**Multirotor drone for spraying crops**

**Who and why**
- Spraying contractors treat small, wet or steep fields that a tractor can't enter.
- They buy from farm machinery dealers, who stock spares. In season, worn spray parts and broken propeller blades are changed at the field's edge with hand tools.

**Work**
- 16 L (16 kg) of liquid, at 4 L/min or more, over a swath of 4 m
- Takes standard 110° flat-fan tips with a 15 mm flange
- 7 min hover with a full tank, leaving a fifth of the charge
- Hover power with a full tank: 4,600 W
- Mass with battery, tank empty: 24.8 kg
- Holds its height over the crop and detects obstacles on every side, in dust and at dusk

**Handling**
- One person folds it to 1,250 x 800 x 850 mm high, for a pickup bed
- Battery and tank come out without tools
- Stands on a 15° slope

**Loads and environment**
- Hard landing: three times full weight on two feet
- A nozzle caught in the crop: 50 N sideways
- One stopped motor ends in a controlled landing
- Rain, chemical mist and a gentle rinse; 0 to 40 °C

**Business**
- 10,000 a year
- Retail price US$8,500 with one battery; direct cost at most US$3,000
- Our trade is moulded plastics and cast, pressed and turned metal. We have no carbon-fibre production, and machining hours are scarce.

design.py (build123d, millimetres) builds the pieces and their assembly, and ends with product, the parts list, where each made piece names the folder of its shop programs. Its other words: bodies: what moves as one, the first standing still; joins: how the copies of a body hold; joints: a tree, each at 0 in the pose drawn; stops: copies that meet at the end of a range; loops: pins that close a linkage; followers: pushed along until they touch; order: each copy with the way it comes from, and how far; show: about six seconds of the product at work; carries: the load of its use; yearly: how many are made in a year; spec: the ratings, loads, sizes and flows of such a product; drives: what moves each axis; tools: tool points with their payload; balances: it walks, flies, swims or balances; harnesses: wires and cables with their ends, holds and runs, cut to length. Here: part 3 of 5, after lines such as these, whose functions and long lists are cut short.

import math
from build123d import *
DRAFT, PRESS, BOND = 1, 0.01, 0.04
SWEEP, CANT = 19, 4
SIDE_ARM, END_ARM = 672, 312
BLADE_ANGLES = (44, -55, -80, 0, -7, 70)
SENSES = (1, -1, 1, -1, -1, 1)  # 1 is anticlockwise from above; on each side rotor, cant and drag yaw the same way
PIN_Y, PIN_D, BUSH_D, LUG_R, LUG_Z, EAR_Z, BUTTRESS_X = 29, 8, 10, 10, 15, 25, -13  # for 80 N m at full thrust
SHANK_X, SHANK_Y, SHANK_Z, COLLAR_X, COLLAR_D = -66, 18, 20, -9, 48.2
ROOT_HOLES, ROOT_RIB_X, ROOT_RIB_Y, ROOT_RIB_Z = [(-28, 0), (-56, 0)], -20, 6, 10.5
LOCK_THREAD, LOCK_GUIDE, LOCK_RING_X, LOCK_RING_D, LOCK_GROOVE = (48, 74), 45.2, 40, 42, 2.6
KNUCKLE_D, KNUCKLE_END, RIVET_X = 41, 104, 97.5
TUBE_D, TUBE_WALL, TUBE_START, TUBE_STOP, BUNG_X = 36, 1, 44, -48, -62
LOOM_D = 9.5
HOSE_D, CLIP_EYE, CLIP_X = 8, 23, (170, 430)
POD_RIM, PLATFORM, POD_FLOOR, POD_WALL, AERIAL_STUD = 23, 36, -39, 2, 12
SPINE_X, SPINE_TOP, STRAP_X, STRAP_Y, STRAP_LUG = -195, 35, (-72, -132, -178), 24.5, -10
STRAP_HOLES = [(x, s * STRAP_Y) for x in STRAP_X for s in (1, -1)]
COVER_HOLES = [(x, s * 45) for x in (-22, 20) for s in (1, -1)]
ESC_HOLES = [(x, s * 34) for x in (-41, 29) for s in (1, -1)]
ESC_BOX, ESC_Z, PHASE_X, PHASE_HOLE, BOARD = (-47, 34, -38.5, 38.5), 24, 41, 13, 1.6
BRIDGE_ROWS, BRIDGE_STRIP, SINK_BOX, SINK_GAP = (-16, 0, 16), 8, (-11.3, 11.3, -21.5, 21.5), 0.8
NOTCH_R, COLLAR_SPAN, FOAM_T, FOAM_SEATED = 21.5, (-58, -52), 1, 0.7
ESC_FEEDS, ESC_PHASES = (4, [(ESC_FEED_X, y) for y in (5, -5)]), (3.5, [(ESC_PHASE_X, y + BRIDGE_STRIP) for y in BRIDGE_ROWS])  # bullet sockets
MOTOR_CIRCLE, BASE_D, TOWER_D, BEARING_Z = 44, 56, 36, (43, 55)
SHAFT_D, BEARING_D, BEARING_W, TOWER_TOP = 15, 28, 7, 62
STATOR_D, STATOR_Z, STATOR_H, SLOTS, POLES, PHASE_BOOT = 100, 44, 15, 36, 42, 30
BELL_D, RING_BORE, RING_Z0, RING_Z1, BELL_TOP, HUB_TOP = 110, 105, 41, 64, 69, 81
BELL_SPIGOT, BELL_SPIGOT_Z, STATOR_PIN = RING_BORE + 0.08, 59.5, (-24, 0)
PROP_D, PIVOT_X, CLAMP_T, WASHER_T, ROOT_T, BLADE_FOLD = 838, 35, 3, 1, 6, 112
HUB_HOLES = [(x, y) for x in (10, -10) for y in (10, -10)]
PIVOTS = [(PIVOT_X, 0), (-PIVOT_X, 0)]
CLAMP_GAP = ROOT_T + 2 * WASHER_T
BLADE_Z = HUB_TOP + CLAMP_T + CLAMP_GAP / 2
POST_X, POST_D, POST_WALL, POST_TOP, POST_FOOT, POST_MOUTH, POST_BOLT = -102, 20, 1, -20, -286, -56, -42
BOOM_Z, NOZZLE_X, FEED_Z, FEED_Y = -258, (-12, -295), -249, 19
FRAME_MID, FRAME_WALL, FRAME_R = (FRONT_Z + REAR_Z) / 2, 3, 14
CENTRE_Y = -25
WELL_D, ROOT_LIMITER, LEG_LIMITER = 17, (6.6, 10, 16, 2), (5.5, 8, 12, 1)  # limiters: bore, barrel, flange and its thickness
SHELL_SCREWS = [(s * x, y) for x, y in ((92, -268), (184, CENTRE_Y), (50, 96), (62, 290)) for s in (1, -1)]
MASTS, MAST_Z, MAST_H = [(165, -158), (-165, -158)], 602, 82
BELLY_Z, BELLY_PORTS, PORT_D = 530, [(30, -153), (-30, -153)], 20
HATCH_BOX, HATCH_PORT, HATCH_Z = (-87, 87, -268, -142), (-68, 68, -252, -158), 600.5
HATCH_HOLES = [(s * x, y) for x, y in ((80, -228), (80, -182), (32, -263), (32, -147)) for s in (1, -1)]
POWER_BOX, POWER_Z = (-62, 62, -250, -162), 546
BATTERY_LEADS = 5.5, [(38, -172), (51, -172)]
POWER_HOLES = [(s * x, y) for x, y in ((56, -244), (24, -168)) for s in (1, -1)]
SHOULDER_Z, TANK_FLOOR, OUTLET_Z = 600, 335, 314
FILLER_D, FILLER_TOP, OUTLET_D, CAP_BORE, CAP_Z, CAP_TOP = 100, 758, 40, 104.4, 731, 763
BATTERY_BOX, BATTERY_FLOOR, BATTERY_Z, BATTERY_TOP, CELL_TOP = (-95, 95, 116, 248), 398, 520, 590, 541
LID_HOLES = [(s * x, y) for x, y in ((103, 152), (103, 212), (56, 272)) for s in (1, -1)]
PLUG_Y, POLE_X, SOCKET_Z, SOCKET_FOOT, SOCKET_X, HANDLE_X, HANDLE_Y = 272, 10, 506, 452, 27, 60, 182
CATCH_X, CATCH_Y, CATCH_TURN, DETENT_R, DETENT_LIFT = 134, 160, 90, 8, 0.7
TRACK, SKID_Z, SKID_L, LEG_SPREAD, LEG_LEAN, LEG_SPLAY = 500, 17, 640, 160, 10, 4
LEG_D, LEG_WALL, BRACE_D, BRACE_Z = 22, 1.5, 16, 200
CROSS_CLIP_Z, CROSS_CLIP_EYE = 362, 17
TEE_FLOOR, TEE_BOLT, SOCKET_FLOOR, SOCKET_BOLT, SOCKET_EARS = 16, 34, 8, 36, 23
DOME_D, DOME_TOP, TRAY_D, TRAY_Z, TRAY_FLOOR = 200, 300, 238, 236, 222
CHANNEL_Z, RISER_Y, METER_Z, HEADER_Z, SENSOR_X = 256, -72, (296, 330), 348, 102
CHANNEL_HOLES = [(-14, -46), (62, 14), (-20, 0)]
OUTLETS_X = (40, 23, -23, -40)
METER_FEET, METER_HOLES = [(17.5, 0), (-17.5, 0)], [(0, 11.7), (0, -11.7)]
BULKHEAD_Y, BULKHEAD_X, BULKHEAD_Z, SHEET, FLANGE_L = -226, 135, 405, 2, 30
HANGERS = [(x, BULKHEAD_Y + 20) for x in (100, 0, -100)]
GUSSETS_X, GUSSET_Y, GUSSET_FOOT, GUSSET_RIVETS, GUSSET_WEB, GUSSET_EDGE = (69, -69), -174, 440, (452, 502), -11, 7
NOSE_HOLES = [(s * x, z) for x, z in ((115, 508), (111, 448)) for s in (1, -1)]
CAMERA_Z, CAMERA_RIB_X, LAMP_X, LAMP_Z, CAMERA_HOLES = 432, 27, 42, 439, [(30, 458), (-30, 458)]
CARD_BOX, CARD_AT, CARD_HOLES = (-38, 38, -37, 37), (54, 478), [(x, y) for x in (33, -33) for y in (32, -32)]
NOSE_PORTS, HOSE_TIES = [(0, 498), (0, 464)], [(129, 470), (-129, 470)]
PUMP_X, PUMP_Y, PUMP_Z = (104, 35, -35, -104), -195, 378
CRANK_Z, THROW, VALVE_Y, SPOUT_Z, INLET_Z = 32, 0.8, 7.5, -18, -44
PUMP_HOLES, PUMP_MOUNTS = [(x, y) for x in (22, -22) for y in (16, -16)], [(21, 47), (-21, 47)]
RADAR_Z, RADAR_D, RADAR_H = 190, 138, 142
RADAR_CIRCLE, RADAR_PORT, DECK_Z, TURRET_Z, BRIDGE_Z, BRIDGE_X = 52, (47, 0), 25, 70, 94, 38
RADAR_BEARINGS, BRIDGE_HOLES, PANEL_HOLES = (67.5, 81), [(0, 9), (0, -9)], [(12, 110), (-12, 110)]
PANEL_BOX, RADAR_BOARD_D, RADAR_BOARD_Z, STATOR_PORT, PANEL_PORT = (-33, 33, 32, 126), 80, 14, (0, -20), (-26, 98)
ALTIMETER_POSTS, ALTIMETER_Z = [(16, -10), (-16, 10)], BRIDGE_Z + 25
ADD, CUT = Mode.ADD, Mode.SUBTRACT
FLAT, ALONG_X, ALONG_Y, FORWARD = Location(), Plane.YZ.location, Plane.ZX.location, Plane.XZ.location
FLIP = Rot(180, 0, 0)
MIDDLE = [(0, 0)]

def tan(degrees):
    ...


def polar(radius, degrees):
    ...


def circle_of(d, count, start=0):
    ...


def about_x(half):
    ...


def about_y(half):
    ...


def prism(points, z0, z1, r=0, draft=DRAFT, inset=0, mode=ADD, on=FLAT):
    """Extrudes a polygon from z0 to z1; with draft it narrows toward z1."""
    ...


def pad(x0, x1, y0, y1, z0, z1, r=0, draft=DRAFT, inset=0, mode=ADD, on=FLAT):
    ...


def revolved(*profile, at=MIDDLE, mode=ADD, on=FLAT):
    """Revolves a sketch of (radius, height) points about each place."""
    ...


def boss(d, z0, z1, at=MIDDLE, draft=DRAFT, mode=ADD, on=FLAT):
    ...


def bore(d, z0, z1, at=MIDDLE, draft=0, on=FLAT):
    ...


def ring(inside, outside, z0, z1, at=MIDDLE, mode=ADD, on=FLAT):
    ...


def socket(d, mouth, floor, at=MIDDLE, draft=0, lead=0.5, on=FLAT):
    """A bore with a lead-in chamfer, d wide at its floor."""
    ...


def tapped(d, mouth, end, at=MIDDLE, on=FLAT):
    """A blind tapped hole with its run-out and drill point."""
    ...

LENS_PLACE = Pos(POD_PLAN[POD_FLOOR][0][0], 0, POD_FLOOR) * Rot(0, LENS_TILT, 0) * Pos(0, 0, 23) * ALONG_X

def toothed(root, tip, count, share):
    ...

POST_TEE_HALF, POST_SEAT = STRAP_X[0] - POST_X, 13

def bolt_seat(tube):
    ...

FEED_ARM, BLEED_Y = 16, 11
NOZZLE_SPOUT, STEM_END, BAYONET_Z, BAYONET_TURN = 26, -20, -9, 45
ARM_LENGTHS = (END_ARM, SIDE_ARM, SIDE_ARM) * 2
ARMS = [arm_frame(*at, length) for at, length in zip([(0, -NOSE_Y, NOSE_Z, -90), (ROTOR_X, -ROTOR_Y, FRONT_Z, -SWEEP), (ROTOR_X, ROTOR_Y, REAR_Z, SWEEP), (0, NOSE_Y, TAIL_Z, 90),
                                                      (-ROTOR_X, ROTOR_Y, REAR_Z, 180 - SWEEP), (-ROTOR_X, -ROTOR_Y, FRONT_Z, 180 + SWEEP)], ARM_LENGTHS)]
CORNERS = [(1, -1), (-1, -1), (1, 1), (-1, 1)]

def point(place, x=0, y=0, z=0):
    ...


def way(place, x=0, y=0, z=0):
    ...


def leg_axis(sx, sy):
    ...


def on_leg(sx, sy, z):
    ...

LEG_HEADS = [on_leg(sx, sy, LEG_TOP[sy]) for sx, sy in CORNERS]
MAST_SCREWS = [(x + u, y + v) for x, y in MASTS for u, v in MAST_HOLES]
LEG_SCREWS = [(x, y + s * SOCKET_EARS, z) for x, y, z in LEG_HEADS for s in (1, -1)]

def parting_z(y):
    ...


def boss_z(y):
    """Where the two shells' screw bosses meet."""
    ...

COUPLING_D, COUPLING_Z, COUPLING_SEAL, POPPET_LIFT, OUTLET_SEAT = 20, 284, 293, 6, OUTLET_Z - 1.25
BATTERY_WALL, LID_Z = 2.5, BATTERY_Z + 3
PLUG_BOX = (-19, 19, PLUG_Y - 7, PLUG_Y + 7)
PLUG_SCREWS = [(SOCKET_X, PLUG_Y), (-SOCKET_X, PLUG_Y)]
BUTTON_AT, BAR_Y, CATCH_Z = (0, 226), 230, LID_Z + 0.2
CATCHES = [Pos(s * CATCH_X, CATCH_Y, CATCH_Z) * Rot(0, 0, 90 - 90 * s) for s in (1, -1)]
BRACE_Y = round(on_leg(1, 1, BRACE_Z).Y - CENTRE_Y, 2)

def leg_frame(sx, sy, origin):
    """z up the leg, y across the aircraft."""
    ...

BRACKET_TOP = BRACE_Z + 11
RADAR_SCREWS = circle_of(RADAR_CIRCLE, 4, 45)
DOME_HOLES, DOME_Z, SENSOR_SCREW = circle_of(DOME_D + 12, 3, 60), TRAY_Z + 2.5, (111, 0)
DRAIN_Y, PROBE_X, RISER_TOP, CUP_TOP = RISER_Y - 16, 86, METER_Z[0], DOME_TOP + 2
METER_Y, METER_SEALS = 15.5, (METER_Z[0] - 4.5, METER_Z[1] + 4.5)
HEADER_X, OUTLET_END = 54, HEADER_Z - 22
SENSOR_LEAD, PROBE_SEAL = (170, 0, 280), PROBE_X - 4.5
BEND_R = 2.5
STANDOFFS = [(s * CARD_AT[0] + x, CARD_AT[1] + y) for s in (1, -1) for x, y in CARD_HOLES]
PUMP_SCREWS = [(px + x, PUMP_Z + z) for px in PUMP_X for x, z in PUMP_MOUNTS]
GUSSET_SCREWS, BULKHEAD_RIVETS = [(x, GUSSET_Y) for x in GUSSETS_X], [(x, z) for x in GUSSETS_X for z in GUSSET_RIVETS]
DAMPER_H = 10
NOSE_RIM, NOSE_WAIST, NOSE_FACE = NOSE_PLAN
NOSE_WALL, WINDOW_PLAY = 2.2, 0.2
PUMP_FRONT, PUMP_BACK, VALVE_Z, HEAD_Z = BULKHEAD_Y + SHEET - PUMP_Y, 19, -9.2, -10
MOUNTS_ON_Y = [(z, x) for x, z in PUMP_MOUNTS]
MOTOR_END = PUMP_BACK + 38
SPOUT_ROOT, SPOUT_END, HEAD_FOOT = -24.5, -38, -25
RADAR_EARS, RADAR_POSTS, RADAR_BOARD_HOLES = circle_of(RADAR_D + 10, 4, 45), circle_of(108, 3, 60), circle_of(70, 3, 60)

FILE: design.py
SEAL_D, SEAL_Z, BASE_T, COIL_Z = 132, 4.7, 3.5, 43
GLAND_R, GLAND_END, GLAND_LEAD = SEAL_D / 2 + 1.6, BASE_T + 2.4, 1.5  # with a lead-in of 20 degrees to ISO 3601-2


def radar_ears(z0, z1):
    for k in range(4):
        pad(RADAR_D / 2 - 5, RADAR_D / 2 + 9.5, -5, 5, z0, z1, 3, on=Rot(0, 0, 45 + 90 * k))


def make_radar_base(machined=True):
    r = SEAL_D / 2
    with BuildPart() as base:
        revolved((4.4, 0), (RADAR_D / 2, 0), (RADAR_D / 2 - 0.1, BASE_T), (r + 0.06, BASE_T), (r - 0.06, 10), (r - 0.8, 11), (r - 2.4, 11), (r - 2.8, BASE_T - 1), (8, BASE_T - 1), (6.5, COIL_Z), (0, COIL_Z), (0, COIL_Z - 3), (3.4, COIL_Z - 3))
        radar_ears(0, BASE_T)
        pad(r, RADAR_D / 2 + 0.1, -5, 5, 0, BASE_T, draft=0.5)  # land for the gate
        boss(8.4, 1, DECK_Z - 2.5, RADAR_POSTS, 1.5)
        boss(7.5, 1, RADAR_BOARD_Z, RADAR_BOARD_HOLES, 1.5)
        boss(9, 1, 12, RADAR_SCREWS, 1.5)
        bore(10, 0, BASE_T, [RADAR_PORT])
        if machined:
            tapped(4, 0, 7.5, RADAR_SCREWS)
            tapped(3, DECK_Z - 2.5, DECK_Z - 10, RADAR_POSTS)
            tapped(3, RADAR_BOARD_Z, RADAR_BOARD_Z - 7.5, RADAR_BOARD_HOLES)
            bore(3, 0, BASE_T, RADAR_EARS)
    return base.part


def make_radar_housing(machined=True):
    low, high = RADAR_BEARINGS
    top = high + 5
    with BuildPart() as housing:
        revolved((59, 12), (61.2, 12), (60.8, DECK_Z - 1), (59.8, DECK_Z), (33.5, DECK_Z), (32.5, TURRET_Z - 1), (31.5, TURRET_Z), (12.2, TURRET_Z), (12, 76), (10, 76), (9.85, top), (6.2, top),
                 (6.6, low), (30.3, low), (31.3, DECK_Z - 2.5), (58.6, DECK_Z - 2.5))
        pad(60, 61.3, -5, 5, 12, 17, draft=0.5)  # land for the gate
        bore(10, low, TURRET_Z, [STATOR_PORT])
        if machined:
            socket(16 - PRESS, low, low + 5)
            socket(16 - PRESS, top, high)
            bore(14, low, top)
            bore(3.4, DECK_Z - 3, DECK_Z, RADAR_POSTS)
    return housing.part


def make_radar_stator():
    with BuildPart() as stator:
        prism(toothed(14, 19, 12, 0.7), 76, 84, draft=0)
        bore(20.06, 76, 84)
    return stator.part


def make_radar_rotor():
    with BuildPart() as rotor:
        revolved((4 - PRESS, 86), (5.2, 86), (5.2, 87.5), (19.5, 87.5), (19.5, 77), (23, 77), (23, 89), (6.5, 89), (6.5, 90), (4 - PRESS, 90))
    return rotor.part


SPINDLE_Z = 55


def make_radar_shaft():
    with BuildPart() as shaft:
        revolved((2, SPINDLE_Z), (3.5, SPINDLE_Z), (4, SPINDLE_Z + 0.5), (4, 90), (13, 90), (13, BRIDGE_Z), (2, BRIDGE_Z))
        bore(3, 90, BRIDGE_Z, BRIDGE_HOLES)
    return shaft.part


def make_fixed_coil():
    with BuildPart() as coil:
        boss(36, COIL_Z, COIL_Z + 8, draft=0)
        ring(16, 30, COIL_Z + 7, COIL_Z + 8, mode=CUT)
    return coil.part


def make_turning_coil():
    with BuildPart() as coil:
        revolved((0, COIL_Z + 9.5), (18, COIL_Z + 9.5), (18, COIL_Z + 17.5), (5.2, COIL_Z + 17.5), (5.2, RADAR_BEARINGS[0]), (4 + BOND / 2, RADAR_BEARINGS[0]), (4 + BOND / 2, SPINDLE_Z - 0.5), (0, SPINDLE_Z - 0.5))
        ring(16, 30, COIL_Z + 9.5, COIL_Z + 10.5, mode=CUT)
    return coil.part


BRIDGE_W, BRIDGE_TOP = 40, 118


def make_radar_bridge():
    with BuildPart() as bridge:
        for inset, mode in ((0, ADD), (SHEET, CUT)):
            pad(-BRIDGE_X, BRIDGE_X, BRIDGE_Z, BRIDGE_TOP + 20, -BRIDGE_W / 2, BRIDGE_W / 2, SHEET + BEND_R, 0, inset, mode, FORWARD)
        split(bisect_by=Plane.XY.offset(BRIDGE_TOP), keep=Keep.BOTTOM)
        bore(3.4, BRIDGE_Z, BRIDGE_Z + SHEET, BRIDGE_HOLES)
        bore(7, BRIDGE_Z, BRIDGE_Z + SHEET)
        bore(4.2, BRIDGE_Z, BRIDGE_Z + SHEET, ALTIMETER_POSTS)
        bore(4.2, -BRIDGE_X, BRIDGE_X, PANEL_HOLES, on=ALONG_X)
    return bridge.part


def make_antenna_plate():
    """Stands on the bridge's flange at z = 0, its ribs toward the axis."""
    x0, x1, y0, y1 = PANEL_BOX
    with BuildPart() as plate:
        pad(*PANEL_BOX, 2.5, 0, 4)
        for k in range(5):
            pad(-27, 27, -1, 1, 0.5, -3, 0.8, 3, on=Pos(0, y0 + 14 + 8 * k) * Rot(0, 0, 20))
        bore(3.4, 0, 2.5, PANEL_HOLES)
        bore(8, 0, 2.5, [PANEL_PORT])
    return plate.part


def make_radar_front_end():
    with BuildPart() as module:
        pad(-31, 31, PANEL_BOX[2] + 2, 104, 2.5, 5.5, 2, 0)
        boss(7.6, -0.5, 2.5, [PANEL_PORT], 0)
    return module.part


def make_altimeter():
    """Looks down the axis through the cover's floor, for the height over the crop."""
    with BuildPart() as module:
        pad(-20, 20, -15, 15, ALTIMETER_Z, ALTIMETER_Z + BOARD, 3, 0)
        pad(-11, 11, -13, 13, ALTIMETER_Z - 3, ALTIMETER_Z, 1, 0)
        bore(BOARD_HOLE, ALTIMETER_Z, ALTIMETER_Z + BOARD, ALTIMETER_POSTS)
    return module.part


WEIGHT_PLAN, WEIGHT_LIFT = about_y([(17, 115), (17, 105), (14.2, 99), (19.7, PANEL_BOX[2])]), 5


def make_counterweight():
    """With the processor it balances the antenna plate and the front end, in force and in couple."""
    with BuildPart() as weight:
        prism(WEIGHT_PLAN, 0, SHEET, 2, 0)
        bore(3.4, 0, SHEET, PANEL_HOLES)
    return weight.part


def radome_form(inset):
    with BuildPart() as form:
        boss(RADAR_D - 2 * inset, BASE_T - inset, RADAR_H - inset, draft=0.8)
        fillet(form.edges().sort_by(Axis.Z)[-1], 18 - inset)
    return form.part


def make_radar_cover():
    with BuildPart() as cover:
        add(radome_form(0))
        radar_ears(BASE_T, BASE_T + 3)
        add(radome_form(2.3), mode=CUT)
        revolved((0, BASE_T), (GLAND_R + GLAND_LEAD * tan(20), BASE_T), (GLAND_R, BASE_T + GLAND_LEAD), (GLAND_R, GLAND_END), (0, GLAND_END), mode=CUT)
        bore(3.4, BASE_T, BASE_T + 3, RADAR_EARS)
    return cover.part


# ---------------------------------------------------------------- circuit boards

BOARD_R, BOARD_HOLE, RADAR_BOARD_EYE = 4, 3.2, 18


def board(edges, holes, *wire_holes):
    with BuildPart() as laminate:
        pad(*edges, 0, BOARD, BOARD_R, 0)
        for d, places in ((BOARD_HOLE, holes), *wire_holes):
            bore(d, 0, BOARD, places)
    return laminate.part


def make_power_board():
    return board(POWER_BOX, POWER_HOLES, BATTERY_LEADS)


def make_speed_controller():
    return board(ESC_BOX, ESC_HOLES, ESC_FEEDS, ESC_PHASES)


def make_flight_board():
    return board(CARD_BOX, CARD_HOLES)


def make_spray_board():
    return board(CARD_BOX, CARD_HOLES)


def make_radar_processor():
    return board(PANEL_BOX, PANEL_HOLES)


def make_radar_board():
    with BuildPart() as laminate:
        ring(RADAR_BOARD_EYE, RADAR_BOARD_D, 0, BOARD)
        bore(BOARD_HOLE, 0, BOARD, RADAR_BOARD_HOLES)
    return laminate.part


# ---------------------------------------------------------------- standard parts

CAP_HEADS = {3: (5.5, 2.5), 4: (7, 3), 5: (8.5, 4)}
BUTTON_HEADS = {3: (5.7, 1.65, 2), 4: (7.6, 2.2, 2.5), 5: (9.5, 2.75, 3), 6: (10.5, 3.3, 4)}
LOCK_NUTS = {4: (7, 3.2, 5), 6: (10, 5.2, 7)}
CLINCH_NUTS = {3: (4.2, 6.3, 1.5), 4: (5.4, 7.9, 2)}


def hexagon(flats):
    return circle_of(flats / math.cos(math.radians(30)), 6)


def make_cap_screw(d, length):
    head, key = CAP_HEADS[d]
    with BuildPart() as screw:
        revolved((0, -length), (0.38 * d, -length), (d / 2, 0.12 * d - length), (d / 2, 0), (head / 2, 0), (head / 2, 0.9 * d), (0.45 * head, d), (0, d))
        prism(hexagon(key), 0.45 * d, d, draft=0, mode=CUT)
    return screw.part


def make_button_screw(d, length):
    head, high, key = BUTTON_HEADS[d]
    with BuildPart() as screw:
        revolved((0, -length), (0.38 * d, -length), (d / 2, 0.12 * d - length), (d / 2, 0), (head / 2, 0), (head / 2, 0.15 * high), (0.42 * head, 0.55 * high), (0.24 * head, high), (0, high))
        prism(hexagon(key), 0.4 * high, high, draft=0, mode=CUT)
    return screw.part


def make_tapping_screw(d, length):
    with BuildPart() as screw:
        revolved((0, -length), (0.1 * d, -length), (d / 2, 0.8 * d - length), (d / 2, 0), (0.95 * d, 0), (0.95 * d, 0.48 * d), (0.62 * d, 0.83 * d), (0, 0.83 * d))
        prism(hexagon(0.7 * d), 0.4 * d, d, draft=0, mode=CUT)
    return screw.part


def make_lock_nut(d):
    flats, body, high = LOCK_NUTS[d]
    with BuildPart() as nut:
        prism(hexagon(flats), 0, body, draft=0)
        boss(0.94 * flats, body, high, draft=18)
        bore(d, 0, high)
    return nut.part


def make_clinch_nut(d):
    shank, body, high = CLINCH_NUTS[d]
    with BuildPart() as nut:
        revolved((d / 2, -0.9), (shank / 2, -0.9), (shank / 2, 0), (body / 2, 0), (body / 2, high), (d / 2, high))
    return nut.part


def make_button_nut():
    with BuildPart() as nut:
        prism(hexagon(15), 0, 2.5, draft=0)
        bore(12, 0, 2.5)
    return nut.part


PIN_GROOVE = -2 * EAR_Z - 0.3


def make_hinge_pin():
    r, end = PIN_D / 2 - 0.01, PIN_GROOVE - 2.7
    with BuildPart() as pin:
        revolved((0, end), (r - 0.5, end), (r, end + 0.5), (r, 0), (6, 0), (6, 1), (5.5, 1.5), (0, 1.5))
        ring(7, PIN_D + 1, PIN_GROOVE - 0.95, PIN_GROOVE, mode=CUT)  # for a DIN 6799 clip 7
    return pin.part


def make_pin_clip():
    with BuildPart() as clip:
        ring(7, 14, 0, 0.9)
        prism(about_x([(8, 3.2), (0, 2.9)]), 0, 0.9, draft=0, mode=CUT)
    return clip.part


def make_hinge_bush():
    inside, outside = PIN_D / 2 + 0.02, BUSH_D / 2 + 1.5 * PRESS
    with BuildPart() as bush:
        revolved((inside, -10), (outside - 0.3, -10), (outside, -9.5), (outside, 0), (7.5, 0), (7.5, 0.95), (inside, 0.95))
    return bush.part


def make_rivet():
    with BuildPart() as rivet:
        revolved((0, -6.4), (2.4, -5.6), (3.5, -4), (2, -4), (2, 0), (3.5, 0), (2.4, 1.6), (0, 2.4))
    return rivet.part


def make_dowel(d, length):
    with BuildPart() as dowel:
        boss(d, 0, length, draft=0)
        chamfer(dowel.edges().filter_by(GeomType.CIRCLE), 0.1 * d)
    return dowel.part


def make_tube_bung():
    r = TUBE_D / 2 - TUBE_WALL
    with BuildPart() as bung:
        revolved((LOOM_D / 2, 0), (r + 0.1, 0), (r + 0.1, -9), (r - 0.6, -10), (r - 3, -10), (r - 3.2, -3), (7, -3), (6.8, -10), (LOOM_D / 2, -10))
    return bung.part


def make_root_bung():
    with BuildPart() as bung:
        pad(-14.8, 14.8, -14.8, 14.8, 0, 8, 7, 0.6)
        for turn in (0, 180):
            pad(-ROOT_RIB_Y, ROOT_RIB_Y, ROOT_RIB_Z + 0.3, 20, 0, 8, 2, -0.6, mode=CUT, on=Rot(0, 0, turn))
        pad(-11.6, 11.6, -8.2, 8.2, 8, 3, 3, mode=CUT)
        boss(14, 0, 8)
        bore(LOOM_D, 0, 8)
    return bung.part


def make_cross_clip():
    with BuildPart() as clip:
        ring(LEG_D, LEG_D + 3.6, -5, 5)
        ring(HOSE_D, HOSE_D + 3, -5, 5, [(-CROSS_CLIP_EYE, 0)], on=ALONG_X)
    return clip.part


def make_thermal_pad():
    with BuildPart() as sheet:
        pad(*SINK_BOX, 0, 1, 3, 0)
    return sheet.part


def make_o_ring(inside, cord):
    with BuildPart() as seal:
        Torus((inside + cord) / 2, cord / 2)
    return seal.part


# ---------------------------------------------------------------- places of all copies

def spread(frames, spots=MIDDLE, z=0, turn=FLAT):
    return [frame * Pos(x, y, z) * turn for frame in frames for x, y in spots]


def each(frames, *steps):
    return [frame * step for frame in frames for step in steps]


HALF_TURN = Rot(0, 0, 180)
ENDS, SIDES, FRONTS = (0, 3), (1, 2, 4, 5), (1, 5)
INBOARD = (0, 1, -1, 0, 1, -1)  # the side of each arm's frame toward which it folds
HINGES = [arm * Rot({0: -90, 1: 0, -1: 180}[side], 0, 0) for arm, side in zip(ARMS, INBOARD)]
PINS = [hinge * Pos(0, PIN_Y, 0) * Rot(0, 0, 90) * Rot(180 * (side < 0), 0, 0) * Pos(0, 0, EAR_Z) for hinge, side in zip(HINGES, INBOARD)]
TIPS = [arm * Pos(length, 0, 0) for arm, length in zip(ARMS, ARM_LENGTHS)]
PODS = [tip * Rot(-CANT * side, 0, 0) for tip, side in zip(TIPS, INBOARD)]
ROTOR_ANGLES = [angle - round(math.degrees(math.atan2(*way(arm, x=1)[1::-1]))) for angle, arm in zip(BLADE_ANGLES, ARMS)]
ROTORS = [pod * Rot(0, 0, angle) for pod, angle in zip(PODS, ROTOR_ANGLES)]
BOOMS = [PODS[k] for k in SIDES]
FEEDS = [PODS[k] * Pos(POST_X, -INBOARD[k] * FEED_Y, FEED_Z) for k in SIDES]
HOSE_TEES = [feed * Rot(0, 0, 90 + 90 * INBOARD[k]) for feed, k in zip(FEEDS, SIDES)]
NOZZLES = [PODS[k] * Pos(x, 0, BOOM_Z) * Rot(0, 0, round(math.degrees(math.atan2(-INBOARD[k] * FEED_Y, POST_X - x)))) for k in SIDES for x in NOZZLE_X]
CLIPS = [ARMS[k] * Pos(x, 0, 0) * ALONG_X * Rot(0, 0, turn) for k in SIDES for x, turn in zip(CLIP_X, (-90 - 25 * INBOARD[k], -90 - 85 * INBOARD[k]))]
PROP_TOP = HUB_TOP + 2 * CLAMP_T + CLAMP_GAP
BLADES = (Pos(PIVOT_X, 0, BLADE_Z), HALF_TURN * Pos(PIVOT_X, 0, BLADE_Z))
HANDS = {name: [k for k in range(6) if SENSES[k] == sense] for name, sense in (("Blade CCW", 1), ("Blade CW", -1))}
STRAPS = [(k, x) for k in range(6) for x in (STRAP_X if k in ENDS else STRAP_X[2:])]
BREATHING = [k for k in range(6) if k not in FRONTS]
POST_BOLTS = each(BOOMS, Pos(POST_X, 0, POST_BOLT) * ALONG_Y)
ASTERN = Pos(0, 0, 2 * FRAME_MID) * FLIP

FEET = [leg_frame(sx, sy, leg_axis(sx, sy)[0]) * Rot(0, 0, 90 + 90 * sy) for sx, sy in CORNERS]
KNEES = [Plane(on_leg(sx, sy, BRACE_Z), x_dir=(0, -leg_axis(sx, sy)[1].Y, -leg_axis(sx, sy)[1].Z), z_dir=(-sx, 0, 0)).location for sx, sy in CORNERS]
HIPS = [leg_frame(sx, sy, head) * Rot(0, 0, 90 - 90 * sx) for (sx, sy), head in zip(CORNERS, LEG_HEADS)]
CROSS_CLIPS = [leg_frame(sx, sy, on_leg(sx, sy, CROSS_CLIP_Z)) * Rot(0, 0, 90 - 90 * sx) for sx, sy in CORNERS[2:]]
SKIDS = [Pos(s * TRACK / 2, CENTRE_Y, SKID_Z) * Rot(0, -s * LEG_LEAN, 0) * ALONG_Y for s in (1, -1)]
SOCKET_SEAT = 13.85
CROSS_BOLTS = [(frame * Pos(0, 0, z) * ALONG_Y, seat) for frames, z, seat in ((FEET, 0, bolt_seat(LEG_D)), (FEET, TEE_BOLT, bolt_seat(LEG_D)), (KNEES, 0, bolt_seat(LEG_D)),
                                                                          (HIPS, -SOCKET_BOLT, SOCKET_SEAT), (KNEES, TEE_BOLT, bolt_seat(BRACE_D))) for frame in frames]

KEEL = Pos(0, CENTRE_Y, 0)
RISER = KEEL * Pos(0, RISER_Y, 0)
NOSE = Pos(0, BULKHEAD_Y, 0) * FORWARD
CARDS = [NOSE * Pos(s * CARD_AT[0], CARD_AT[1], z) for s, z in ((1, DAMPER_H), (-1, 8 - SHEET))]
PUMPS = [Pos(x, PUMP_Y, PUMP_Z) for x in PUMP_X]
HEADS = [pump * turn for pump, turn in zip(PUMPS, (FLAT, HALF_TURN, HALF_TURN, FLAT))]
CRANKS = each(PUMPS, Pos(0, 0, CRANK_Z) * Rot(-90, 0, 0))
RADAR = KEEL * Pos(0, 0, RADAR_Z) * FLIP
PANELS = each([RADAR, RADAR * HALF_TURN], Pos(BRIDGE_X, 0, 0) * ALONG_X)
ESCS = spread(PODS, z=ESC_Z, turn=FLIP)
HANDLE_FEET = [(HANDLE_X, HANDLE_Y), (-HANDLE_X, HANDLE_Y)]
ROOT_SEATS = spread(ARMS, ROOT_HOLES, -SHANK_Z - FRAME_WALL, FLIP) + spread(ARMS, ROOT_HOLES, SHANK_Z + FRAME_WALL)

LEG_SEATS = [Pos(x, y, z + FRAME_WALL) for x, y, z in LEG_SCREWS]

PLACES = {
    **dict.fromkeys(["Frame bottom", "Frame top", "Tank", "Battery case", "Battery lid", "Cell stack", "Battery plug", "Battery socket", "Socket band"], [FLAT]),
    **dict.fromkeys(["Left side seal", "Right side seal", "Tank bay seal", "Battery bay seal"], [FLAT]),
    **dict.fromkeys(["Left end seal", "Right end seal"], [FLAT, ASTERN]),
    "Root band": [arm * Pos((COLLAR_X if k in ENDS else BUTTRESS_X) - 0.2, 0, 0) * ALONG_X for k, arm in enumerate(ARMS)],
    "Shell screw": [Pos(x, y, boss_z(y) + FRAME_WALL) for x, y in SHELL_SCREWS],
    "Root limiter": ROOT_SEATS,
    "Root screw": spread(ROOT_SEATS, z=ROOT_LIMITER[3]),
    "Power board": [Pos(0, 0, POWER_Z)],
    "Power board screw": spread([FLAT], POWER_HOLES, POWER_Z + BOARD),
    **dict.fromkeys(["Hatch", "Hatch gasket"], [Pos(0, 0, HATCH_Z)]),
    "Hatch screw": spread([FLAT], HATCH_HOLES, HATCH_Z + 3.5),
    "Belly grommet": spread([FLAT], BELLY_PORTS, BELLY_Z),
    "Socket screw": spread([FLAT], PLUG_SCREWS, SOCKET_FOOT + 3),
    **dict.fromkeys(["Antenna foot", "Antenna cap", "Satellite antenna"], spread([FLAT], MASTS, MAST_Z)),
    "Mast screw": spread([FLAT], MAST_SCREWS, MAST_Z + 2.5),
    **dict.fromkeys(["Catch insert", "Battery catch", "Catch screw"], CATCHES),
    **dict.fromkeys(["Detent body", "Detent ball"], spread(CATCHES, [(DETENT_R, 0)])),
    "Catch washer": spread(CATCHES, z=4),

    "Side root": [HINGES[k] for k in SIDES],
    "End root": [HINGES[k] for k in ENDS],
    "Knuckle": HINGES,
    "Hinge pin": PINS,
    "Pin clip": spread(PINS, z=PIN_GROOVE - 0.92, turn=HALF_TURN),
    "Hinge bush": each(HINGES, Pos(0, PIN_Y, LUG_Z), Pos(0, PIN_Y, -LUG_Z) * FLIP),
    "Lock sleeve": each(HINGES, ALONG_X),
    "Sleeve ring": each(HINGES, Pos(LOCK_RING_X, 0, 0) * ALONG_X),
    "Side tube": each([HINGES[k] for k in SIDES], Pos(TUBE_START, 0, 0) * ALONG_X),
    "End tube": each([HINGES[k] for k in ENDS], Pos(TUBE_START, 0, 0) * ALONG_X),
    "Tube rivet": each(HINGES, Pos(RIVET_X, 0, KNUCKLE_D / 2), FLIP * Pos(RIVET_X, 0, KNUCKLE_D / 2)),
    "Root bung": each(ARMS, Pos(SHANK_X, 0, 0) * ALONG_X),
    "Tube bung": each(PODS, Pos(BUNG_X, 0, 0) * ALONG_X),
    **dict.fromkeys(["Motor seat", "Pod cover", "Motor base", "Stator"], PODS),
    "Seat strap": [PODS[k] * Pos(x, 0, 0) for k, x in STRAPS],
    "Tube collar": PODS,
    "Pod gasket": spread(PODS, z=POD_RIM - (FOAM_T + FOAM_SEATED) / 2),
    "Pod breather": spread([PODS[k] for k in BREATHING], z=POD_FLOOR),
    "Phase grommet": spread(PODS, [(PHASE_X, 0)], PLATFORM - 3),
    "Stator pin": spread(PODS, [STATOR_PIN], PLATFORM),
    "Strap screw": spread(PODS, STRAP_HOLES, STRAP_LUG, FLIP),
    "Speed controller": ESCS,
    "Thermal pad": spread(PODS, z=ESC_Z),
    "Controller screw": spread(ESCS, ESC_HOLES, BOARD),
    "Pod screw": spread(PODS, COVER_HOLES, POD_RIM - POD_WALL, FLIP),
    "Lamp lens": each(PODS, LENS_PLACE),
    "Radio aerial": spread([PODS[k] for k in FRONTS], z=POD_FLOOR),
    "Motor screw": spread(PODS, circle_of(MOTOR_CIRCLE, 4, 45), PLATFORM - 3, FLIP),
    **dict.fromkeys(["Motor bearing outer", "Motor bearing inner"], each(PODS, *(Pos(0, 0, z) for z in BEARING_Z))),
    **dict.fromkeys(["Motor shaft", "Motor bell", "Flux ring", "Magnet set"], ROTORS),
    "Motor spacer": spread(ROTORS, z=BEARING_Z[0] + BEARING_W),
    "Retainer": spread(ROTORS, z=BEARING_Z[0] - SHEET),
    "Retainer screw": spread(ROTORS, z=BEARING_Z[0] - SHEET, turn=FLIP),
    "Blade clamp": each(ROTORS, Pos(0, 0, HUB_TOP), Pos(0, 0, PROP_TOP - CLAMP_T)),
    "Hub spacer": spread(ROTORS, z=HUB_TOP + CLAMP_T),
    "Hub screw": spread(ROTORS, HUB_HOLES, PROP_TOP),
    "Blade bush": spread(ROTORS, PIVOTS, HUB_TOP + CLAMP_T),
    "Blade washer": spread(ROTORS, PIVOTS, HUB_TOP + CLAMP_T),
    "Blade spring": spread(ROTORS, PIVOTS, BLADE_Z + ROOT_T / 2),
    "Blade bolt": spread(ROTORS, PIVOTS, PROP_TOP),
    "Blade nut": spread(ROTORS, PIVOTS, HUB_TOP, FLIP),
    **{name: each([ROTORS[k] for k in rotors], *BLADES) for name, rotors in HANDS.items()},

    "Post tee": each(BOOMS, Pos(POST_X, 0, 0)),
    "Post bolt": spread(POST_BOLTS, z=POST_SEAT + 0.05),
    "Post nut": spread(POST_BOLTS, z=-POST_SEAT - 0.05, turn=FLIP),
    "Drop post": each(BOOMS, Pos(POST_X, 0, POST_FOOT)),
    "Spray boom": BOOMS,
    "Hose tee": HOSE_TEES,
    "Bleed valve": each(HOSE_TEES, Pos(0, BLEED_Y, 0) * ALONG_Y),
    "Tee clamp": spread(each(FEEDS, FLAT, Rot(0, 90, 0), Rot(0, -90, 0)), z=FEED_ARM),
    "Nozzle clamp": each(NOZZLES, Pos(NOZZLE_SPOUT, 0, FEED_Z - BOOM_Z) * ALONG_X),
    "Hose clip": CLIPS,
    **dict.fromkeys(["Nozzle body", "Nozzle cap", "Nozzle tip"], NOZZLES),
    "Drip valve": spread(NOZZLES, z=STEM_END - 2.25),

    "Skid": spread(SKIDS, z=-SKID_L / 2),
    "Foot pad": each([Pos(skid.position) * ALONG_Y for skid in SKIDS], Pos(0, 0, SKID_L / 2), FLIP * Pos(0, 0, SKID_L / 2)),
    "Skid tee A": FEET,
    "Skid tee B": each(FEET, HALF_TURN),
    "Front leg": spread(FEET[:2], z=TEE_FLOOR),
    "Rear leg": spread(FEET[2:], z=TEE_FLOOR),
    "Cross clip": CROSS_CLIPS,
    "Brace tee A": KNEES,
    "Brace tee B": each(KNEES, HALF_TURN),
    "Cross brace": spread(KNEES[::3], z=TEE_FLOOR),
    "Leg socket A": HIPS[::3],
    "Leg socket B": HIPS[1:3],
    "Leg bolt": [frame * Pos(0, 0, seat) for frame, seat in CROSS_BOLTS[:16]],
    "Brace bolt": [frame * Pos(0, 0, seat) for frame, seat in CROSS_BOLTS[16:]],
    "Leg nut": [frame * FLIP * Pos(0, 0, seat) for frame, seat in CROSS_BOLTS],
    "Leg limiter": LEG_SEATS,
    "Leg screw": spread(LEG_SEATS, z=LEG_LIMITER[3]),
    "Bracket bolt": spread([KEEL], [(0, BRACE_Y), (0, -BRACE_Y)], BRACKET_TOP),
    "Bracket nut": spread([KEEL], [(0, BRACE_Y), (0, -BRACE_Y)], BRACE_Z - BRACE_D / 2, FLIP),

    **dict.fromkeys(["Radar bracket", "Sump tray", "Sump dome", "Sump channel", "Level sensor", "Tank cap", "Tank valve"], [KEEL]),
    **dict.fromkeys(["Flow meter", "Manifold"], [RISER]),
    "Meter seal": [RISER * Pos(0, 0, z) for z in METER_SEALS],
    "Meter screw": spread([RISER], METER_FEET, METER_Z[0] + 2.5),
    "Manifold screw": spread([RISER], METER_HOLES, METER_Z[1] + 2.4),
    "Manifold clamp": spread([RISER], [(x, 0) for x in OUTLETS_X], OUTLET_END, FLIP),
    "Probe seal": [KEEL * Pos(PROBE_SEAL, 0, CHANNEL_Z) * ALONG_X],
    "Coupling seal": spread([KEEL], z=COUPLING_SEAL),
    "Radar screw": spread([KEEL], RADAR_SCREWS, BRACKET_TOP + 2.5),
    "Channel screw": spread([KEEL], CHANNEL_HOLES, CHANNEL_Z + 1.5),
    "Dome screw": spread([KEEL], DOME_HOLES, TRAY_Z, FLIP),
    "Sensor screw": spread([KEEL], [SENSOR_SCREW], TRAY_Z, FLIP),
    "Port plug": [KEEL * Pos(0, DRAIN_Y, CHANNEL_Z) * FORWARD, RISER * Pos(HEADER_X, 0, HEADER_Z) * ALONG_X],
    "Cap gasket": spread([KEEL], z=FILLER_TOP - 0.15),
    "Tank vent": spread([KEEL], z=CAP_TOP),
    "Outlet gasket": spread([KEEL], z=OUTLET_SEAT),
    "Strainer": spread([KEEL], z=OUTLET_Z),

    "Battery handle": [Pos(0, HANDLE_Y, BATTERY_TOP)],
    "Handle screw": spread([FLAT], HANDLE_FEET, BATTERY_TOP - BATTERY_WALL, FLIP),
    "Power button": [Pos(*BUTTON_AT, BATTERY_TOP)],
    "Button nut": spread([FLAT], [BUTTON_AT], BATTERY_TOP - BATTERY_WALL, FLIP),
    "Lid screw": spread([FLAT], LID_HOLES, BATTERY_Z, FLIP),
    "Lid gasket": [Pos(0, 0, LID_Z - (FOAM_T - FOAM_SEATED) / 2)],
    "Plug screw": spread([FLAT], PLUG_SCREWS, BATTERY_Z, FLIP),
    "Bus bar": spread([FLAT], [(POLE_X, BAR_Y), (-POLE_X, BAR_Y)], CELL_TOP),
    "Pole screw": spread([FLAT], [(x, y) for x in (POLE_X, -POLE_X) for y in (BAR_Y, PLUG_Y)], CELL_TOP + SHEET),

    **dict.fromkeys(["Bulkhead", "Nose gasket", "Nose cover", "Camera unit"], [NOSE]),
    "Hanger nut": spread([FLAT], HANGERS + GUSSET_SCREWS, BELLY_Z - SHEET, FLIP),
    "Hanger screw": spread([FLAT], HANGERS + GUSSET_SCREWS, BELLY_Z + FRAME_WALL),
    "Nose nut": spread([NOSE], NOSE_HOLES, -SHEET, FLIP),
    "Nose screw": spread([NOSE], NOSE_HOLES, NOSE_RIM + 3.5),
    "Nose grommet": spread([NOSE], NOSE_PORTS, -SHEET),
    "Camera gasket": spread([NOSE], z=NOSE_FACE - NOSE_WALL - FOAM_T),
    "Camera screw": spread([NOSE], CAMERA_HOLES, NOSE_FACE - 14.5, FLIP),
    "Gusset": [Pos(x, 0, 0) * ALONG_X for x in GUSSETS_X],
    "Gusset rivet": spread([NOSE], BULKHEAD_RIVETS),
    "Gel mount": spread([NOSE], STANDOFFS[:4]),
    "Mount nut": spread([NOSE], STANDOFFS[:4], -SHEET, FLIP),
    "Standoff": spread([NOSE], STANDOFFS[4:], -SHEET),
    "Card screw": spread(CARDS, CARD_HOLES, BOARD),
    "Flight board": CARDS[:1],
    "Spray board": CARDS[1:],

    **dict.fromkeys(["Pump body", "Pump motor", "Pump rod", "Diaphragm"], PUMPS),
    **dict.fromkeys(["Valve plate", "Pump head"], HEADS),
    **dict.fromkeys(["Pump shaft", "Eccentric"], CRANKS),
    **dict.fromkeys(["Pump bearing outer", "Pump bearing inner"], spread(CRANKS, [(THROW, 0)], -2.5)),
    "Pump clamp": each(HEADS, Pos(0, VALVE_Y, INLET_Z) * FLIP, Pos(0, SPOUT_END, SPOUT_Z) * FORWARD),
    "Check valve": each(HEADS, Pos(0, VALVE_Y, VALVE_Z + 1.5), Pos(0, -VALVE_Y, VALVE_Z + 1.5) * FLIP),
    "Head gasket": spread(HEADS, z=HEAD_Z - 0.1),
    "Head screw": spread(HEADS, PUMP_HOLES, HEAD_Z - 3, FLIP),
    "Pump motor screw": spread(each(PUMPS, ALONG_Y), MOUNTS_ON_Y, PUMP_BACK + 2),
    "Pump screw": spread([NOSE], PUMP_SCREWS),

    **dict.fromkeys(["Radar base", "Radar housing", "Radar stator", "Radar rotor", "Radar shaft", "Fixed coil", "Turning coil", "Radar bridge", "Radar cover", "Altimeter"], [RADAR]),
    "Altimeter post": spread([RADAR], ALTIMETER_POSTS, BRIDGE_Z),
    "Altimeter screw": spread([RADAR], ALTIMETER_POSTS, ALTIMETER_Z + BOARD),
    **dict.fromkeys(["Radar bearing outer", "Radar bearing inner"], each([RADAR], *(Pos(0, 0, z) for z in RADAR_BEARINGS))),
    "Radar spacer": spread([RADAR], z=RADAR_BEARINGS[0] + 5),
    "Radar seal": spread([RADAR], z=SEAL_Z),
    "Radar grommet": spread([RADAR], [RADAR_PORT]),
    "Radar board": spread([RADAR], z=RADAR_BOARD_Z),
    "Radar board screw": spread([RADAR], RADAR_BOARD_HOLES, RADAR_BOARD_Z + BOARD),
    "Deck screw": spread([RADAR], RADAR_POSTS, DECK_Z),
    "Radome screw": spread([RADAR], RADAR_EARS, BASE_T + 3),
    "Bridge screw": spread([RADAR], BRIDGE_HOLES, BRIDGE_Z + SHEET),
    "Panel nut": spread(PANELS, PANEL_HOLES, -SHEET, FLIP),
    "Panel screw": spread(PANELS[:1], PANEL_HOLES, 2.5),
    "Weight spacer": spread(PANELS[1:], PANEL_HOLES, BOARD),
    "Weight screw": spread(PANELS[1:], PANEL_HOLES, BOARD + WEIGHT_LIFT + SHEET),
    "Counterweight": spread(PANELS[1:], z=BOARD + WEIGHT_LIFT),
    **dict.fromkeys(["Antenna plate", "Radar front end"], PANELS[:1]),
    "Radar processor": PANELS[1:],
}


def copies(name, shape):
    return [place * shape for place in PLACES[name]]


def every(*names):
    return [f"{name}-{k + 1}" for name in names for k in range(len(PLACES[name]))]


def share(k, count, *names):
    """The copies that belong to the k-th of count like units."""
    return [copy for name in names for size in [len(PLACES[name]) // count] for copy in every(name)[k * size:(k + 1) * size]]


def root_of(k):
    return f"End root-{ENDS.index(k) + 1}" if k in ENDS else f"Side root-{SIDES.index(k) + 1}"


def tube_of(k):
    return root_of(k).replace("root", "tube")


def blades_of(k):
    return next(share(rotors.index(k), 3, name) for name, rotors in HANDS.items() if k in rotors)


def pod_stud(k):
    return f"Radio aerial-{FRONTS.index(k) + 1}" if k in FRONTS else f"Pod breather-{BREATHING.index(k) + 1}"


def straps_of(k):
    """What clamps the seat of arm k to its tube."""
    tee = share(SIDES.index(k), 4, "Post tee") if k in SIDES else []
    return [copy for copy, (arm, _) in zip(every("Seat strap"), STRAPS) if arm == k] + tee


# ---------------------------------------------------------------- wiring and hoses
# 51.8 V, 95 A in hover with a full tank and 240 A at full thrust: cell stack (350 A fuse, switch, power button), bus bars, connector, battery leads, power board.
# 51.8 V, 17 A each (40 A peak): power board, a 60 A fuse for each arm, arm looms, speed controllers, phase leads, rotor motors.
# The rotors have a CAN bus of their own, a star at 250 kbit/s ended at its hub, and each a throttle line that takes over if the bus fails; radar and pumps share a second bus.
# 24 V, 3 A: converter on the power board, spray loom, spray board, four pump motors; its own 12 V feeds the flow meter and the level sensor.
# The spray board holds each pump motor to 0.06 N m by its current shunt, so that a blocked line stalls its pump at 5 bar.
# 12 V, 1 A: a converter for the flight board alone. 12 V, 3 A: a second one stands by for it, and feeds the camera and the radar, each through a fuse.
# The turning coil feeds the radar processor, front end and altimeter. There are no brakes and no stop button: the motors stop by radio, or when both commands fall silent.

UP, DOWN, AFT, FORE, LEFT = [0, 0, 1], [0, 0, -1], [0, 1, 0], [0, -1, 0], [1, 0, 0]
RIGHT = [-1, 0, 0]
HARNESSES = []
FEED_AND_CAN = "+12V red, GND black, CANH yellow, CANL green"
COAX_D = 1.13


def plug(board_copy, ref, **more):
    return {"board": board_copy, "ref": ref, **more}


def lead(copy, frame, at, out, by="lead", **more):
    return {"on": copy, "by": by, "at": point(frame, *at), "out": way(frame, *out), **more}


def grip(copy, frame, at=(0, 0, 0), along=UP, how="by"):
    return {how: copy, "at": point(frame, *at), "along": way(frame, *along)}


def leg_tie(corner, z, side):
    sx, sy = CORNERS[corner]
    return grip(every("Front leg", "Rear leg")[corner], Pos(on_leg(sx, sy, z)), side, tuple(leg_axis(sx, sy)[1]), "tie")


def wires(start, end, size, amps, cores):
    """Pin for pin between two ends; cores: net and colour of each."""
    return [[net, f"{start}.{pin}", f"{end}.{pin}", f"{size} {colour}", 0.05 if "CAN" in net else amps] for pin, (net, colour) in enumerate(map(str.split, cores.split(", ")), 1)]


def cable(kind, d, start, end, cores, first=1):
    """Signal cores, pin for pin from the first pin named."""
    return {"kind": kind, "d": d, "from": start, "to": end, "cores": [[net, str(pin), str(pin), colour, 0.05] for pin, (net, colour) in enumerate(map(str.split, cores.split(", ")), first)]}


def coax(start, end):
    return {"kind": "coax", "d": COAX_D, "from": start, "to": end}


def harness(name, after, ends, runs, **more):
    HARNESSES.append({"name": name, "after": after, "ends": ends, "runs": runs, **more})


def hose(name, after, colour, start, end, run, **holds):
    harness(name, after, {"a": lead(*start, "fitting"), "b": lead(*end, "fitting")}, [["a", *run, "b"]], holds=holds,
            cables=[{"kind": f"{colour} PU hose", "d": HOSE_D, "from": "a", "to": "b"}])


def nose_to_deck(side, shift):
    """From the flight board through the upper nose grommet and a belly grommet into the frame."""
    (x, y), z = BELLY_PORTS[side < 0], NOSE_PORTS[0][1] + shift
    return [[14, BULKHEAD_Y - 22, z], [1.5 * side, BULKHEAD_Y - 6, z], [1.5 * side, BULKHEAD_Y + 8, z], [x, y - 14 - shift, z + 8], [x + 2 * side, y - shift, BELLY_Z - 4], [x + 2 * side, y - shift, BELLY_Z + 8]]


def side_beam(x, rise, *ys):
    return [[x, y, round(parting_z(y) + rise)] for y in ys]


# for each arm: the way from the power board to its hinge root, with the free lengths
REAR_WAY = lambda s: [38, "fork", 185, [s * 140, -146, 552], *side_beam(s * 170, -10, -100), "beam", 275, *side_beam(s * 166, 0, 70), [s * 118, 140, 452], [s * 110, 170, 452]]
TAIL_WAY = [38, "fork", 180, [-150, -138, 566], *side_beam(-163, 6, -100), "beam", 445, *side_beam(-160, 12, 70), [-110, 140, 476], [-110, 240, 476], [-60, 268, 478], [-18, 287, 484]]
DECK_WAYS, BUS_TAILS = [[48], [70], REAR_WAY(1), TAIL_WAY, REAR_WAY(-1), [70]], (108, 115, 85, 85, 85, 115)
FORKS = {2: (112, -170, 552), 3: (-112, -155, 562), 4: (-112, -170, 552)}
BEAM_TIES = {2: (174, -12), 3: (-174, -2), 4: (-174, -12)}
ARM_SLACK = {END_ARM: 349, SIDE_ARM: 728}

for k, (arm, pod, length) in enumerate(zip(ARMS, PODS, ARM_LENGTHS)):
    number, controller = k + 1, f"Speed controller-{k + 1}"
    harness(f"Phase leads {number}", f"Controller screw-{4 * number}", {"motor": lead(f"Stator-{number}", pod, (PHASE_X, 0, PHASE_BOOT), DOWN), "esc": plug(controller, "J2", by="bullet", amps=50)},
            [["motor", 90, point(pod, 42, 0, 5), point(pod, 30, -4, -20), point(pod, 18, -8, -8), "esc"]], wires=wires("motor", "esc", "AWG14 silicone", 22, "U black, V red, W blue"))

    coil = [point(arm, TUBE_START + (length - 144) * n / 8, *polar(10, 90 * n)) for n in range(1, 8)]  # slack for the fold
    ends = {"power": plug("Power board-1", f"J1{number}"), "bus": plug("Power board-1", f"J2{number}", keyed="numbered sleeve"), "feed": plug(controller, "J1", by="bullet", mm2=4, amps=50, keyed="one pin, one socket"), "node": plug(controller, "J3")}
    holds = {"root": grip(f"Root bung-{number}", arm, (SHANK_X + 4, 0, 0), LEFT), "pod": grip(f"Tube bung-{number}", pod, (BUNG_X - 5, 0, 0), LEFT)}
    if k in BEAM_TIES:
        holds["beam"] = grip("Frame bottom-1", FLAT, *side_beam(*BEAM_TIES[k], CENTRE_Y), (0, 1, -0.44), "tie")
        holds["fork"] = {"at": list(FORKS[k]), "along": [math.copysign(1, FORKS[k][0]), 0.7, 0]}
    runs = [["bus", BUS_TAILS[k], "fork" if k in FORKS else "root"], {"via": ["power", *DECK_WAYS[k], "root"], "cover": "braid"},
            {"via": ["root", ARM_SLACK[length], point(arm), *coil, "pod"], "cover": "braid"}, ["pod", 58, "feed"], ["pod", 164, point(pod, -30, 8, -20), point(pod, -38, 25, -14), "node"]]
    cables = [cable("4x0.08 screened twisted pair cable", 2.6, "bus", "node", f"ROTOR_CANH yellow, ROTOR_CANL green, GND black, THROTTLE{number}>THROTTLE white")]
    if k in FRONTS:
        side, n = INBOARD[k], FRONTS.index(k) + 1
        ends |= {"radio": plug("Flight board-1", f"J{4 + n}", exit=UP), "aerial": lead(f"Radio aerial-{n}", pod, (0, 0, POD_FLOOR + AERIAL_STUD), UP, "U.FL", exit=way(pod, y=1), row=way(pod, x=1))}
        runs += [["radio", 375, *nose_to_deck(side, 1.5), [70 * side, -156, 580], [105 * side, -182, 578], "root"], ["pod", 115, point(pod, -22, 22, -18), "aerial"]]
        cables.append(coax("radio", "aerial"))
    harness(f"Arm loom {number}", f"Hinge pin-{number}", ends, runs, holds=holds, cables=cables,
            wires=[[f"ARM{number}>VBAT", "power.2", "feed.1", "AWG12 silicone red", 17], ["GND", "power.1", "feed.2", "AWG12 silicone black", 17]])

harness("Battery leads", "Hinge pin-6", {"board": plug("Power board-1", "J1"), "socket": lead("Battery socket-1", FLAT, (PLUG_BOX[1], PLUG_Y, SOCKET_Z - 30), LEFT, "solder", row=UP, pitch=9)},
        [["board", 265, [62, -164, 572], [110, -152, 570], [152, -136, 568], *side_beam(163, 8, -100), "beam", 410, *side_beam(161, 13, 70), [112, 140, 476], [112, 236, 476], [80, 268, 476], "socket"]],
        holds={"beam": grip("Frame bottom-1", FLAT, *side_beam(170, 0, CENTRE_Y), (0, 1, -0.44), "tie")}, wires=wires("board", "socket", "AWG6 silicone", 95, "VBAT red, GND black"))
harness("Button lead", "Pole screw-4", {"button": lead("Power button-1", FLAT, (*BUTTON_AT, BATTERY_TOP - 12), DOWN), "cells": lead("Cell stack-1", FLAT, (0, 165, CELL_TOP - 5), UP, "JST GH 2", row=LEFT)},
        [["cells", 135, [30, 180, 566], [30, 215, 556], "button"]], wires=wires("button", "cells", "AWG26", 0.01, "KEY white, GND black"))

harness("Flight loom", "Power board screw-4", {"power": plug("Power board-1", "J2", fitted_in_place=True), "flight": plug("Flight board-1", "J1")},
        [{"via": ["flight", 225, *nose_to_deck(0, 0), [20, -163, 566], "power"], "cover": "sleeve"}],
        wires=[*wires("power", "flight", "AWG28 PTFE", 0.8, "MAIN12 red, GND black, AUX12 orange, GND black"), *([f"THROTTLE{n}", f"power.{4 + n}", f"flight.{4 + n}", "AWG30 PTFE white", 0.01] for n in range(1, 7))],
        cables=[cable("2x0.05 twisted pair", 1.3, "power", "flight", cores, first) for cores, first in (("ROTOR_CANH yellow, ROTOR_CANL green", 11), ("CANH blue, CANL grey", 13))])
harness("Camera lead", "Shell screw-8", {"flight": plug("Flight board-1", "J2"), "camera": lead("Camera unit-1", NOSE, (0, CAMERA_Z + 6, NOSE_FACE - NOSE_WALL - 24), DOWN, "JST GH 5", row=LEFT)},
        [["flight", 120, point(NOSE, 40, 470, 42), point(NOSE, 30, 436, 52), "camera"]], wires=wires("flight", "camera", "AWG26", 0.5, "CAMERA12 red, GND black, LAMPS blue"),
        cables=[cable("2x0.05 screened twisted pair", 1.8, "flight", "camera", "VIDEO_P white, VIDEO_N green", 4)])
for n, side, free in ((1, 1, 350), (2, -1, 375)):
    x, y = MASTS[n - 1]
    harness(f"Antenna lead {n}", "Hinge pin-6", {"receiver": plug("Flight board-1", f"J{2 + n}", exit=RIGHT), "mast": lead(f"Satellite antenna-{n}", FLAT, (x, y, MAST_Z + 2.5), DOWN)},
            [["receiver", free, *nose_to_deck(side, -1.5), [60 * side, -142, 560], [130 * side, -150, 580], [x - 8 * side, y, 578], "mast"]], cables=[coax("receiver", "mast")])

SPRAY_PLUGS = {"feed": ("J1", 105), "flow": ("J2", 85), "level": ("J3", 100), "out1": ("J11", 44), "out2": ("J12", 44), "out3": ("J13", 50), "out4": ("J14", 62)}
harness("Spray loom", "Power board screw-4",
        {"power": plug("Power board-1", "J3"), **{name: plug("Spray board-1", ref, fitted_in_place=True, keyed="numbered sleeve") for name, (ref, _) in SPRAY_PLUGS.items()},
         **{f"motor{n}": lead(f"Pump motor-{n}", pump, (0, MOTOR_END - 8, CRANK_Z + 18), UP) for n, pump in enumerate(PUMPS, 1)},
         "meter": lead("Flow meter-1", RISER, (0, -METER_Y, METER_Z[1] - 8), FORE), "probe": lead("Level sensor-1", KEEL, SENSOR_LEAD, LEFT)},
        [["fan", 24, "seal"], *(["seal", free, name] for name, (_, free) in SPRAY_PLUGS.items()),
         *({"via": [*via, "fan"], "cover": "sleeve"} for via in (
             ["power", 180, [-22, -164, 572], [-30, -153, 540], [-30, -153, 522], [-10, -175, 470]], *([f"motor{n}", free] for n, free in enumerate((140, 85, 85, 140), 1)),
             ["meter", 190, [0, -135, 360], [0, -160, 440]], ["probe", 210, [205, -60, 310], [200, -128, 360], "leg", 230, [130, -150, 455], [40, -165, 464]]))],
        holds={"seal": grip("Nose grommet-2", NOSE, (*NOSE_PORTS[1], -1)), "fan": {"at": point(NOSE, *NOSE_PORTS[1], -25), "along": AFT}, "leg": leg_tie(0, 405, (0, 13, 0))},
        wires=[*wires("power", "feed", "AWG22", 2.8, FEED_AND_CAN.replace("12", "24")), *wires("flow", "meter", "AWG26", 0.1, "+12V red, GND black, FLOW white"),
               *wires("level", "probe", "AWG26", 0.1, "+12V red, GND black, LEVEL white"),
               *(wire for n in range(1, 5) for wire in wires(f"out{n}", f"motor{n}", "AWG24", 1, f"P{n}_U black, P{n}_V red, P{n}_W blue"))])

harness("Radar lead", "Radar board screw-3", {"radar": plug("Radar board-1", "J1", fitted_in_place=True), "power": plug("Power board-1", "J4", after="Power board screw-4")},
        [["radar", 28, point(RADAR, 45, 0, 17), "seal"], {"via": ["seal", 255, [75, -35, 208], [185, -135, 218], "knee", 93, "thigh", 93, "hip", 240, [125, -160, 490], [45, -160, 505], [28, -153, 524], [28, -153, 540], [25, -166, 566], "power"], "cover": "sleeve"}],
        holds={"seal": grip("Radar grommet-1", RADAR, (*RADAR_PORT, 1)), **{name: leg_tie(0, z, (-13.2, 0, 0)) | {"after": "Power board screw-4"} for name, z in (("knee", 260), ("thigh", 350), ("hip", 440))}},
        wires=wires("power", "radar", "AWG26", 0.9, "RADAR12>" + FEED_AND_CAN))
harness("Radar motor lead", "Radar stator-1", {"board": plug("Radar board-1", "J2"), "motor": lead("Radar stator-1", RADAR, (0, -17, 76), DOWN)},
        [["board", 90, point(RADAR, 12, -18, 32), point(RADAR, 20, 0, 34), point(RADAR, 18, -16, 40), "wall", 27, point(RADAR, 0, -21, 66), "motor"]],
        holds={"wall": {"by": "glue", "on": "Radar housing-1", "at": point(RADAR, 0, -29.3, 54), "along": DOWN}},
        wires=wires("board", "motor", "AWG28", 0.4, "M_U black, M_V red, M_W blue, +3V3 orange, GND brown, INDEX white"))
harness("Fixed coil lead", "Fixed coil-1", {"board": plug("Radar board-1", "J3"), "coil": lead("Fixed coil-1", RADAR, (0, 14, COIL_Z), DOWN)},
        [["board", 24, "coil"]], wires=wires("board", "coil", "AWG26", 0.6, "COIL_A red, COIL_B black"))
harness("Turning coil lead", "Weight screw-2", {"board": plug("Radar processor-1", "J1", fitted_in_place=True), "coil": lead("Turning coil-1", RADAR, (0, 0, SPINDLE_Z - 0.5), UP)},
        [{"via": ["coil", 95, point(RADAR, 0, 0, BRIDGE_Z), point(RADAR, -8, 16, 108), "board"], "cover": "sleeve"}], wires=wires("board", "coil", "AWG28", 0.3, "COIL_A red, COIL_B black"))
harness("Front end lead", "Weight screw-2", {"board": plug("Radar processor-1", "J2"), "module": lead("Radar front end-1", PANELS[0], (*PANEL_PORT, -0.5), DOWN)},
        [{"via": ["board", 70, "module"], "cover": "sleeve"}], wires=wires("board", "module", "AWG28", 0.3, "+3V3 red, GND black, SWEEP blue, IF_I white, IF_Q grey"))
harness("Altimeter lead", "Altimeter screw-2", {"board": plug("Radar processor-1", "J3"), "module": lead("Altimeter-1", RADAR, (-5, -13, ALTIMETER_Z - 1.5), FORE)},
        [{"via": ["board", 45, "module"], "cover": "sleeve"}], wires=wires("board", "module", "AWG28", 0.15, "+3V3 red, GND black, HEIGHT white"))

for n, (head, x, free) in enumerate(zip(HEADS, OUTLETS_X, (170, 160, 160, 170)), 1):
    hose(f"Suction hose {n}", "Hanger screw-5", "white", ("Manifold-1", RISER, (x, 0, OUTLET_END), DOWN), (f"Pump head-{n}", head, (0, VALVE_Y, INLET_Z), DOWN), [free])
for n, (k, pump) in enumerate(zip(SIDES, (1, 2, 3, 4))):
    s, out, tee, colour = 1 if k < 3 else -1, -INBOARD[k], f"Hose tee-{n + 1}", "white" if k in FRONTS else "black"
    if k in FRONTS:
        tie, rise = grip("Bulkhead-1", NOSE, (s * (BULKHEAD_X + HOSE_D / 2), HOSE_TIES[0][1], -1), AFT, "tie"), [155, [s * 116, -268, 392], "body", 315]
    else:
        tie, rise = grip(f"Cross clip-{n}", CROSS_CLIPS[n - 1], (0, -CROSS_CLIP_EYE, 0), LEFT), [328, [s * 55, -126, 361], [s * 120, -80, 361], "body", 295]
    hose(f"Arm hose {n + 1}", "Post nut-4", colour, (f"Pump head-{pump}", HEADS[pump - 1], (0, SPOUT_END, SPOUT_Z), FORE), (tee, FEEDS[n], (0, 0, FEED_ARM), UP),
         [*rise, "inner", 266, "outer", 345, point(PODS[k], -160, 38 * out, -10), point(PODS[k], -98, 34 * out, -75)],
         body=tie, **{name: grip(f"Hose clip-{2 * n + c + 1}", CLIPS[2 * n + c], (CLIP_EYE, 0, 4)) for c, name in enumerate(("inner", "outer"))})
    for c, (toward, free) in enumerate(((1, 51), (-1, 156))):
        hose(f"Nozzle hose {2 * n + c + 1}", "Post nut-4", colour, (tee, FEEDS[n], (toward * FEED_ARM, 0, 0), (toward, 0, 0)),
             (f"Nozzle body-{2 * n + c + 1}", NOZZLES[2 * n + c], (NOZZLE_SPOUT, 0, FEED_Z - BOOM_Z), LEFT), [free])


# ---------------------------------------------------------------- pieces, joints and order of assembly

def thread(male, d, pitch, start, end):
    return {"male": male, "d": d, "pitch": pitch, "from": list(start), "to": list(end)}


BLACK, ORANGE, COATED, ANODISED = "#1c1c1e plastic", "#e8500f plastic", "#1d1d1f paint", "#1b1b1d anodised"
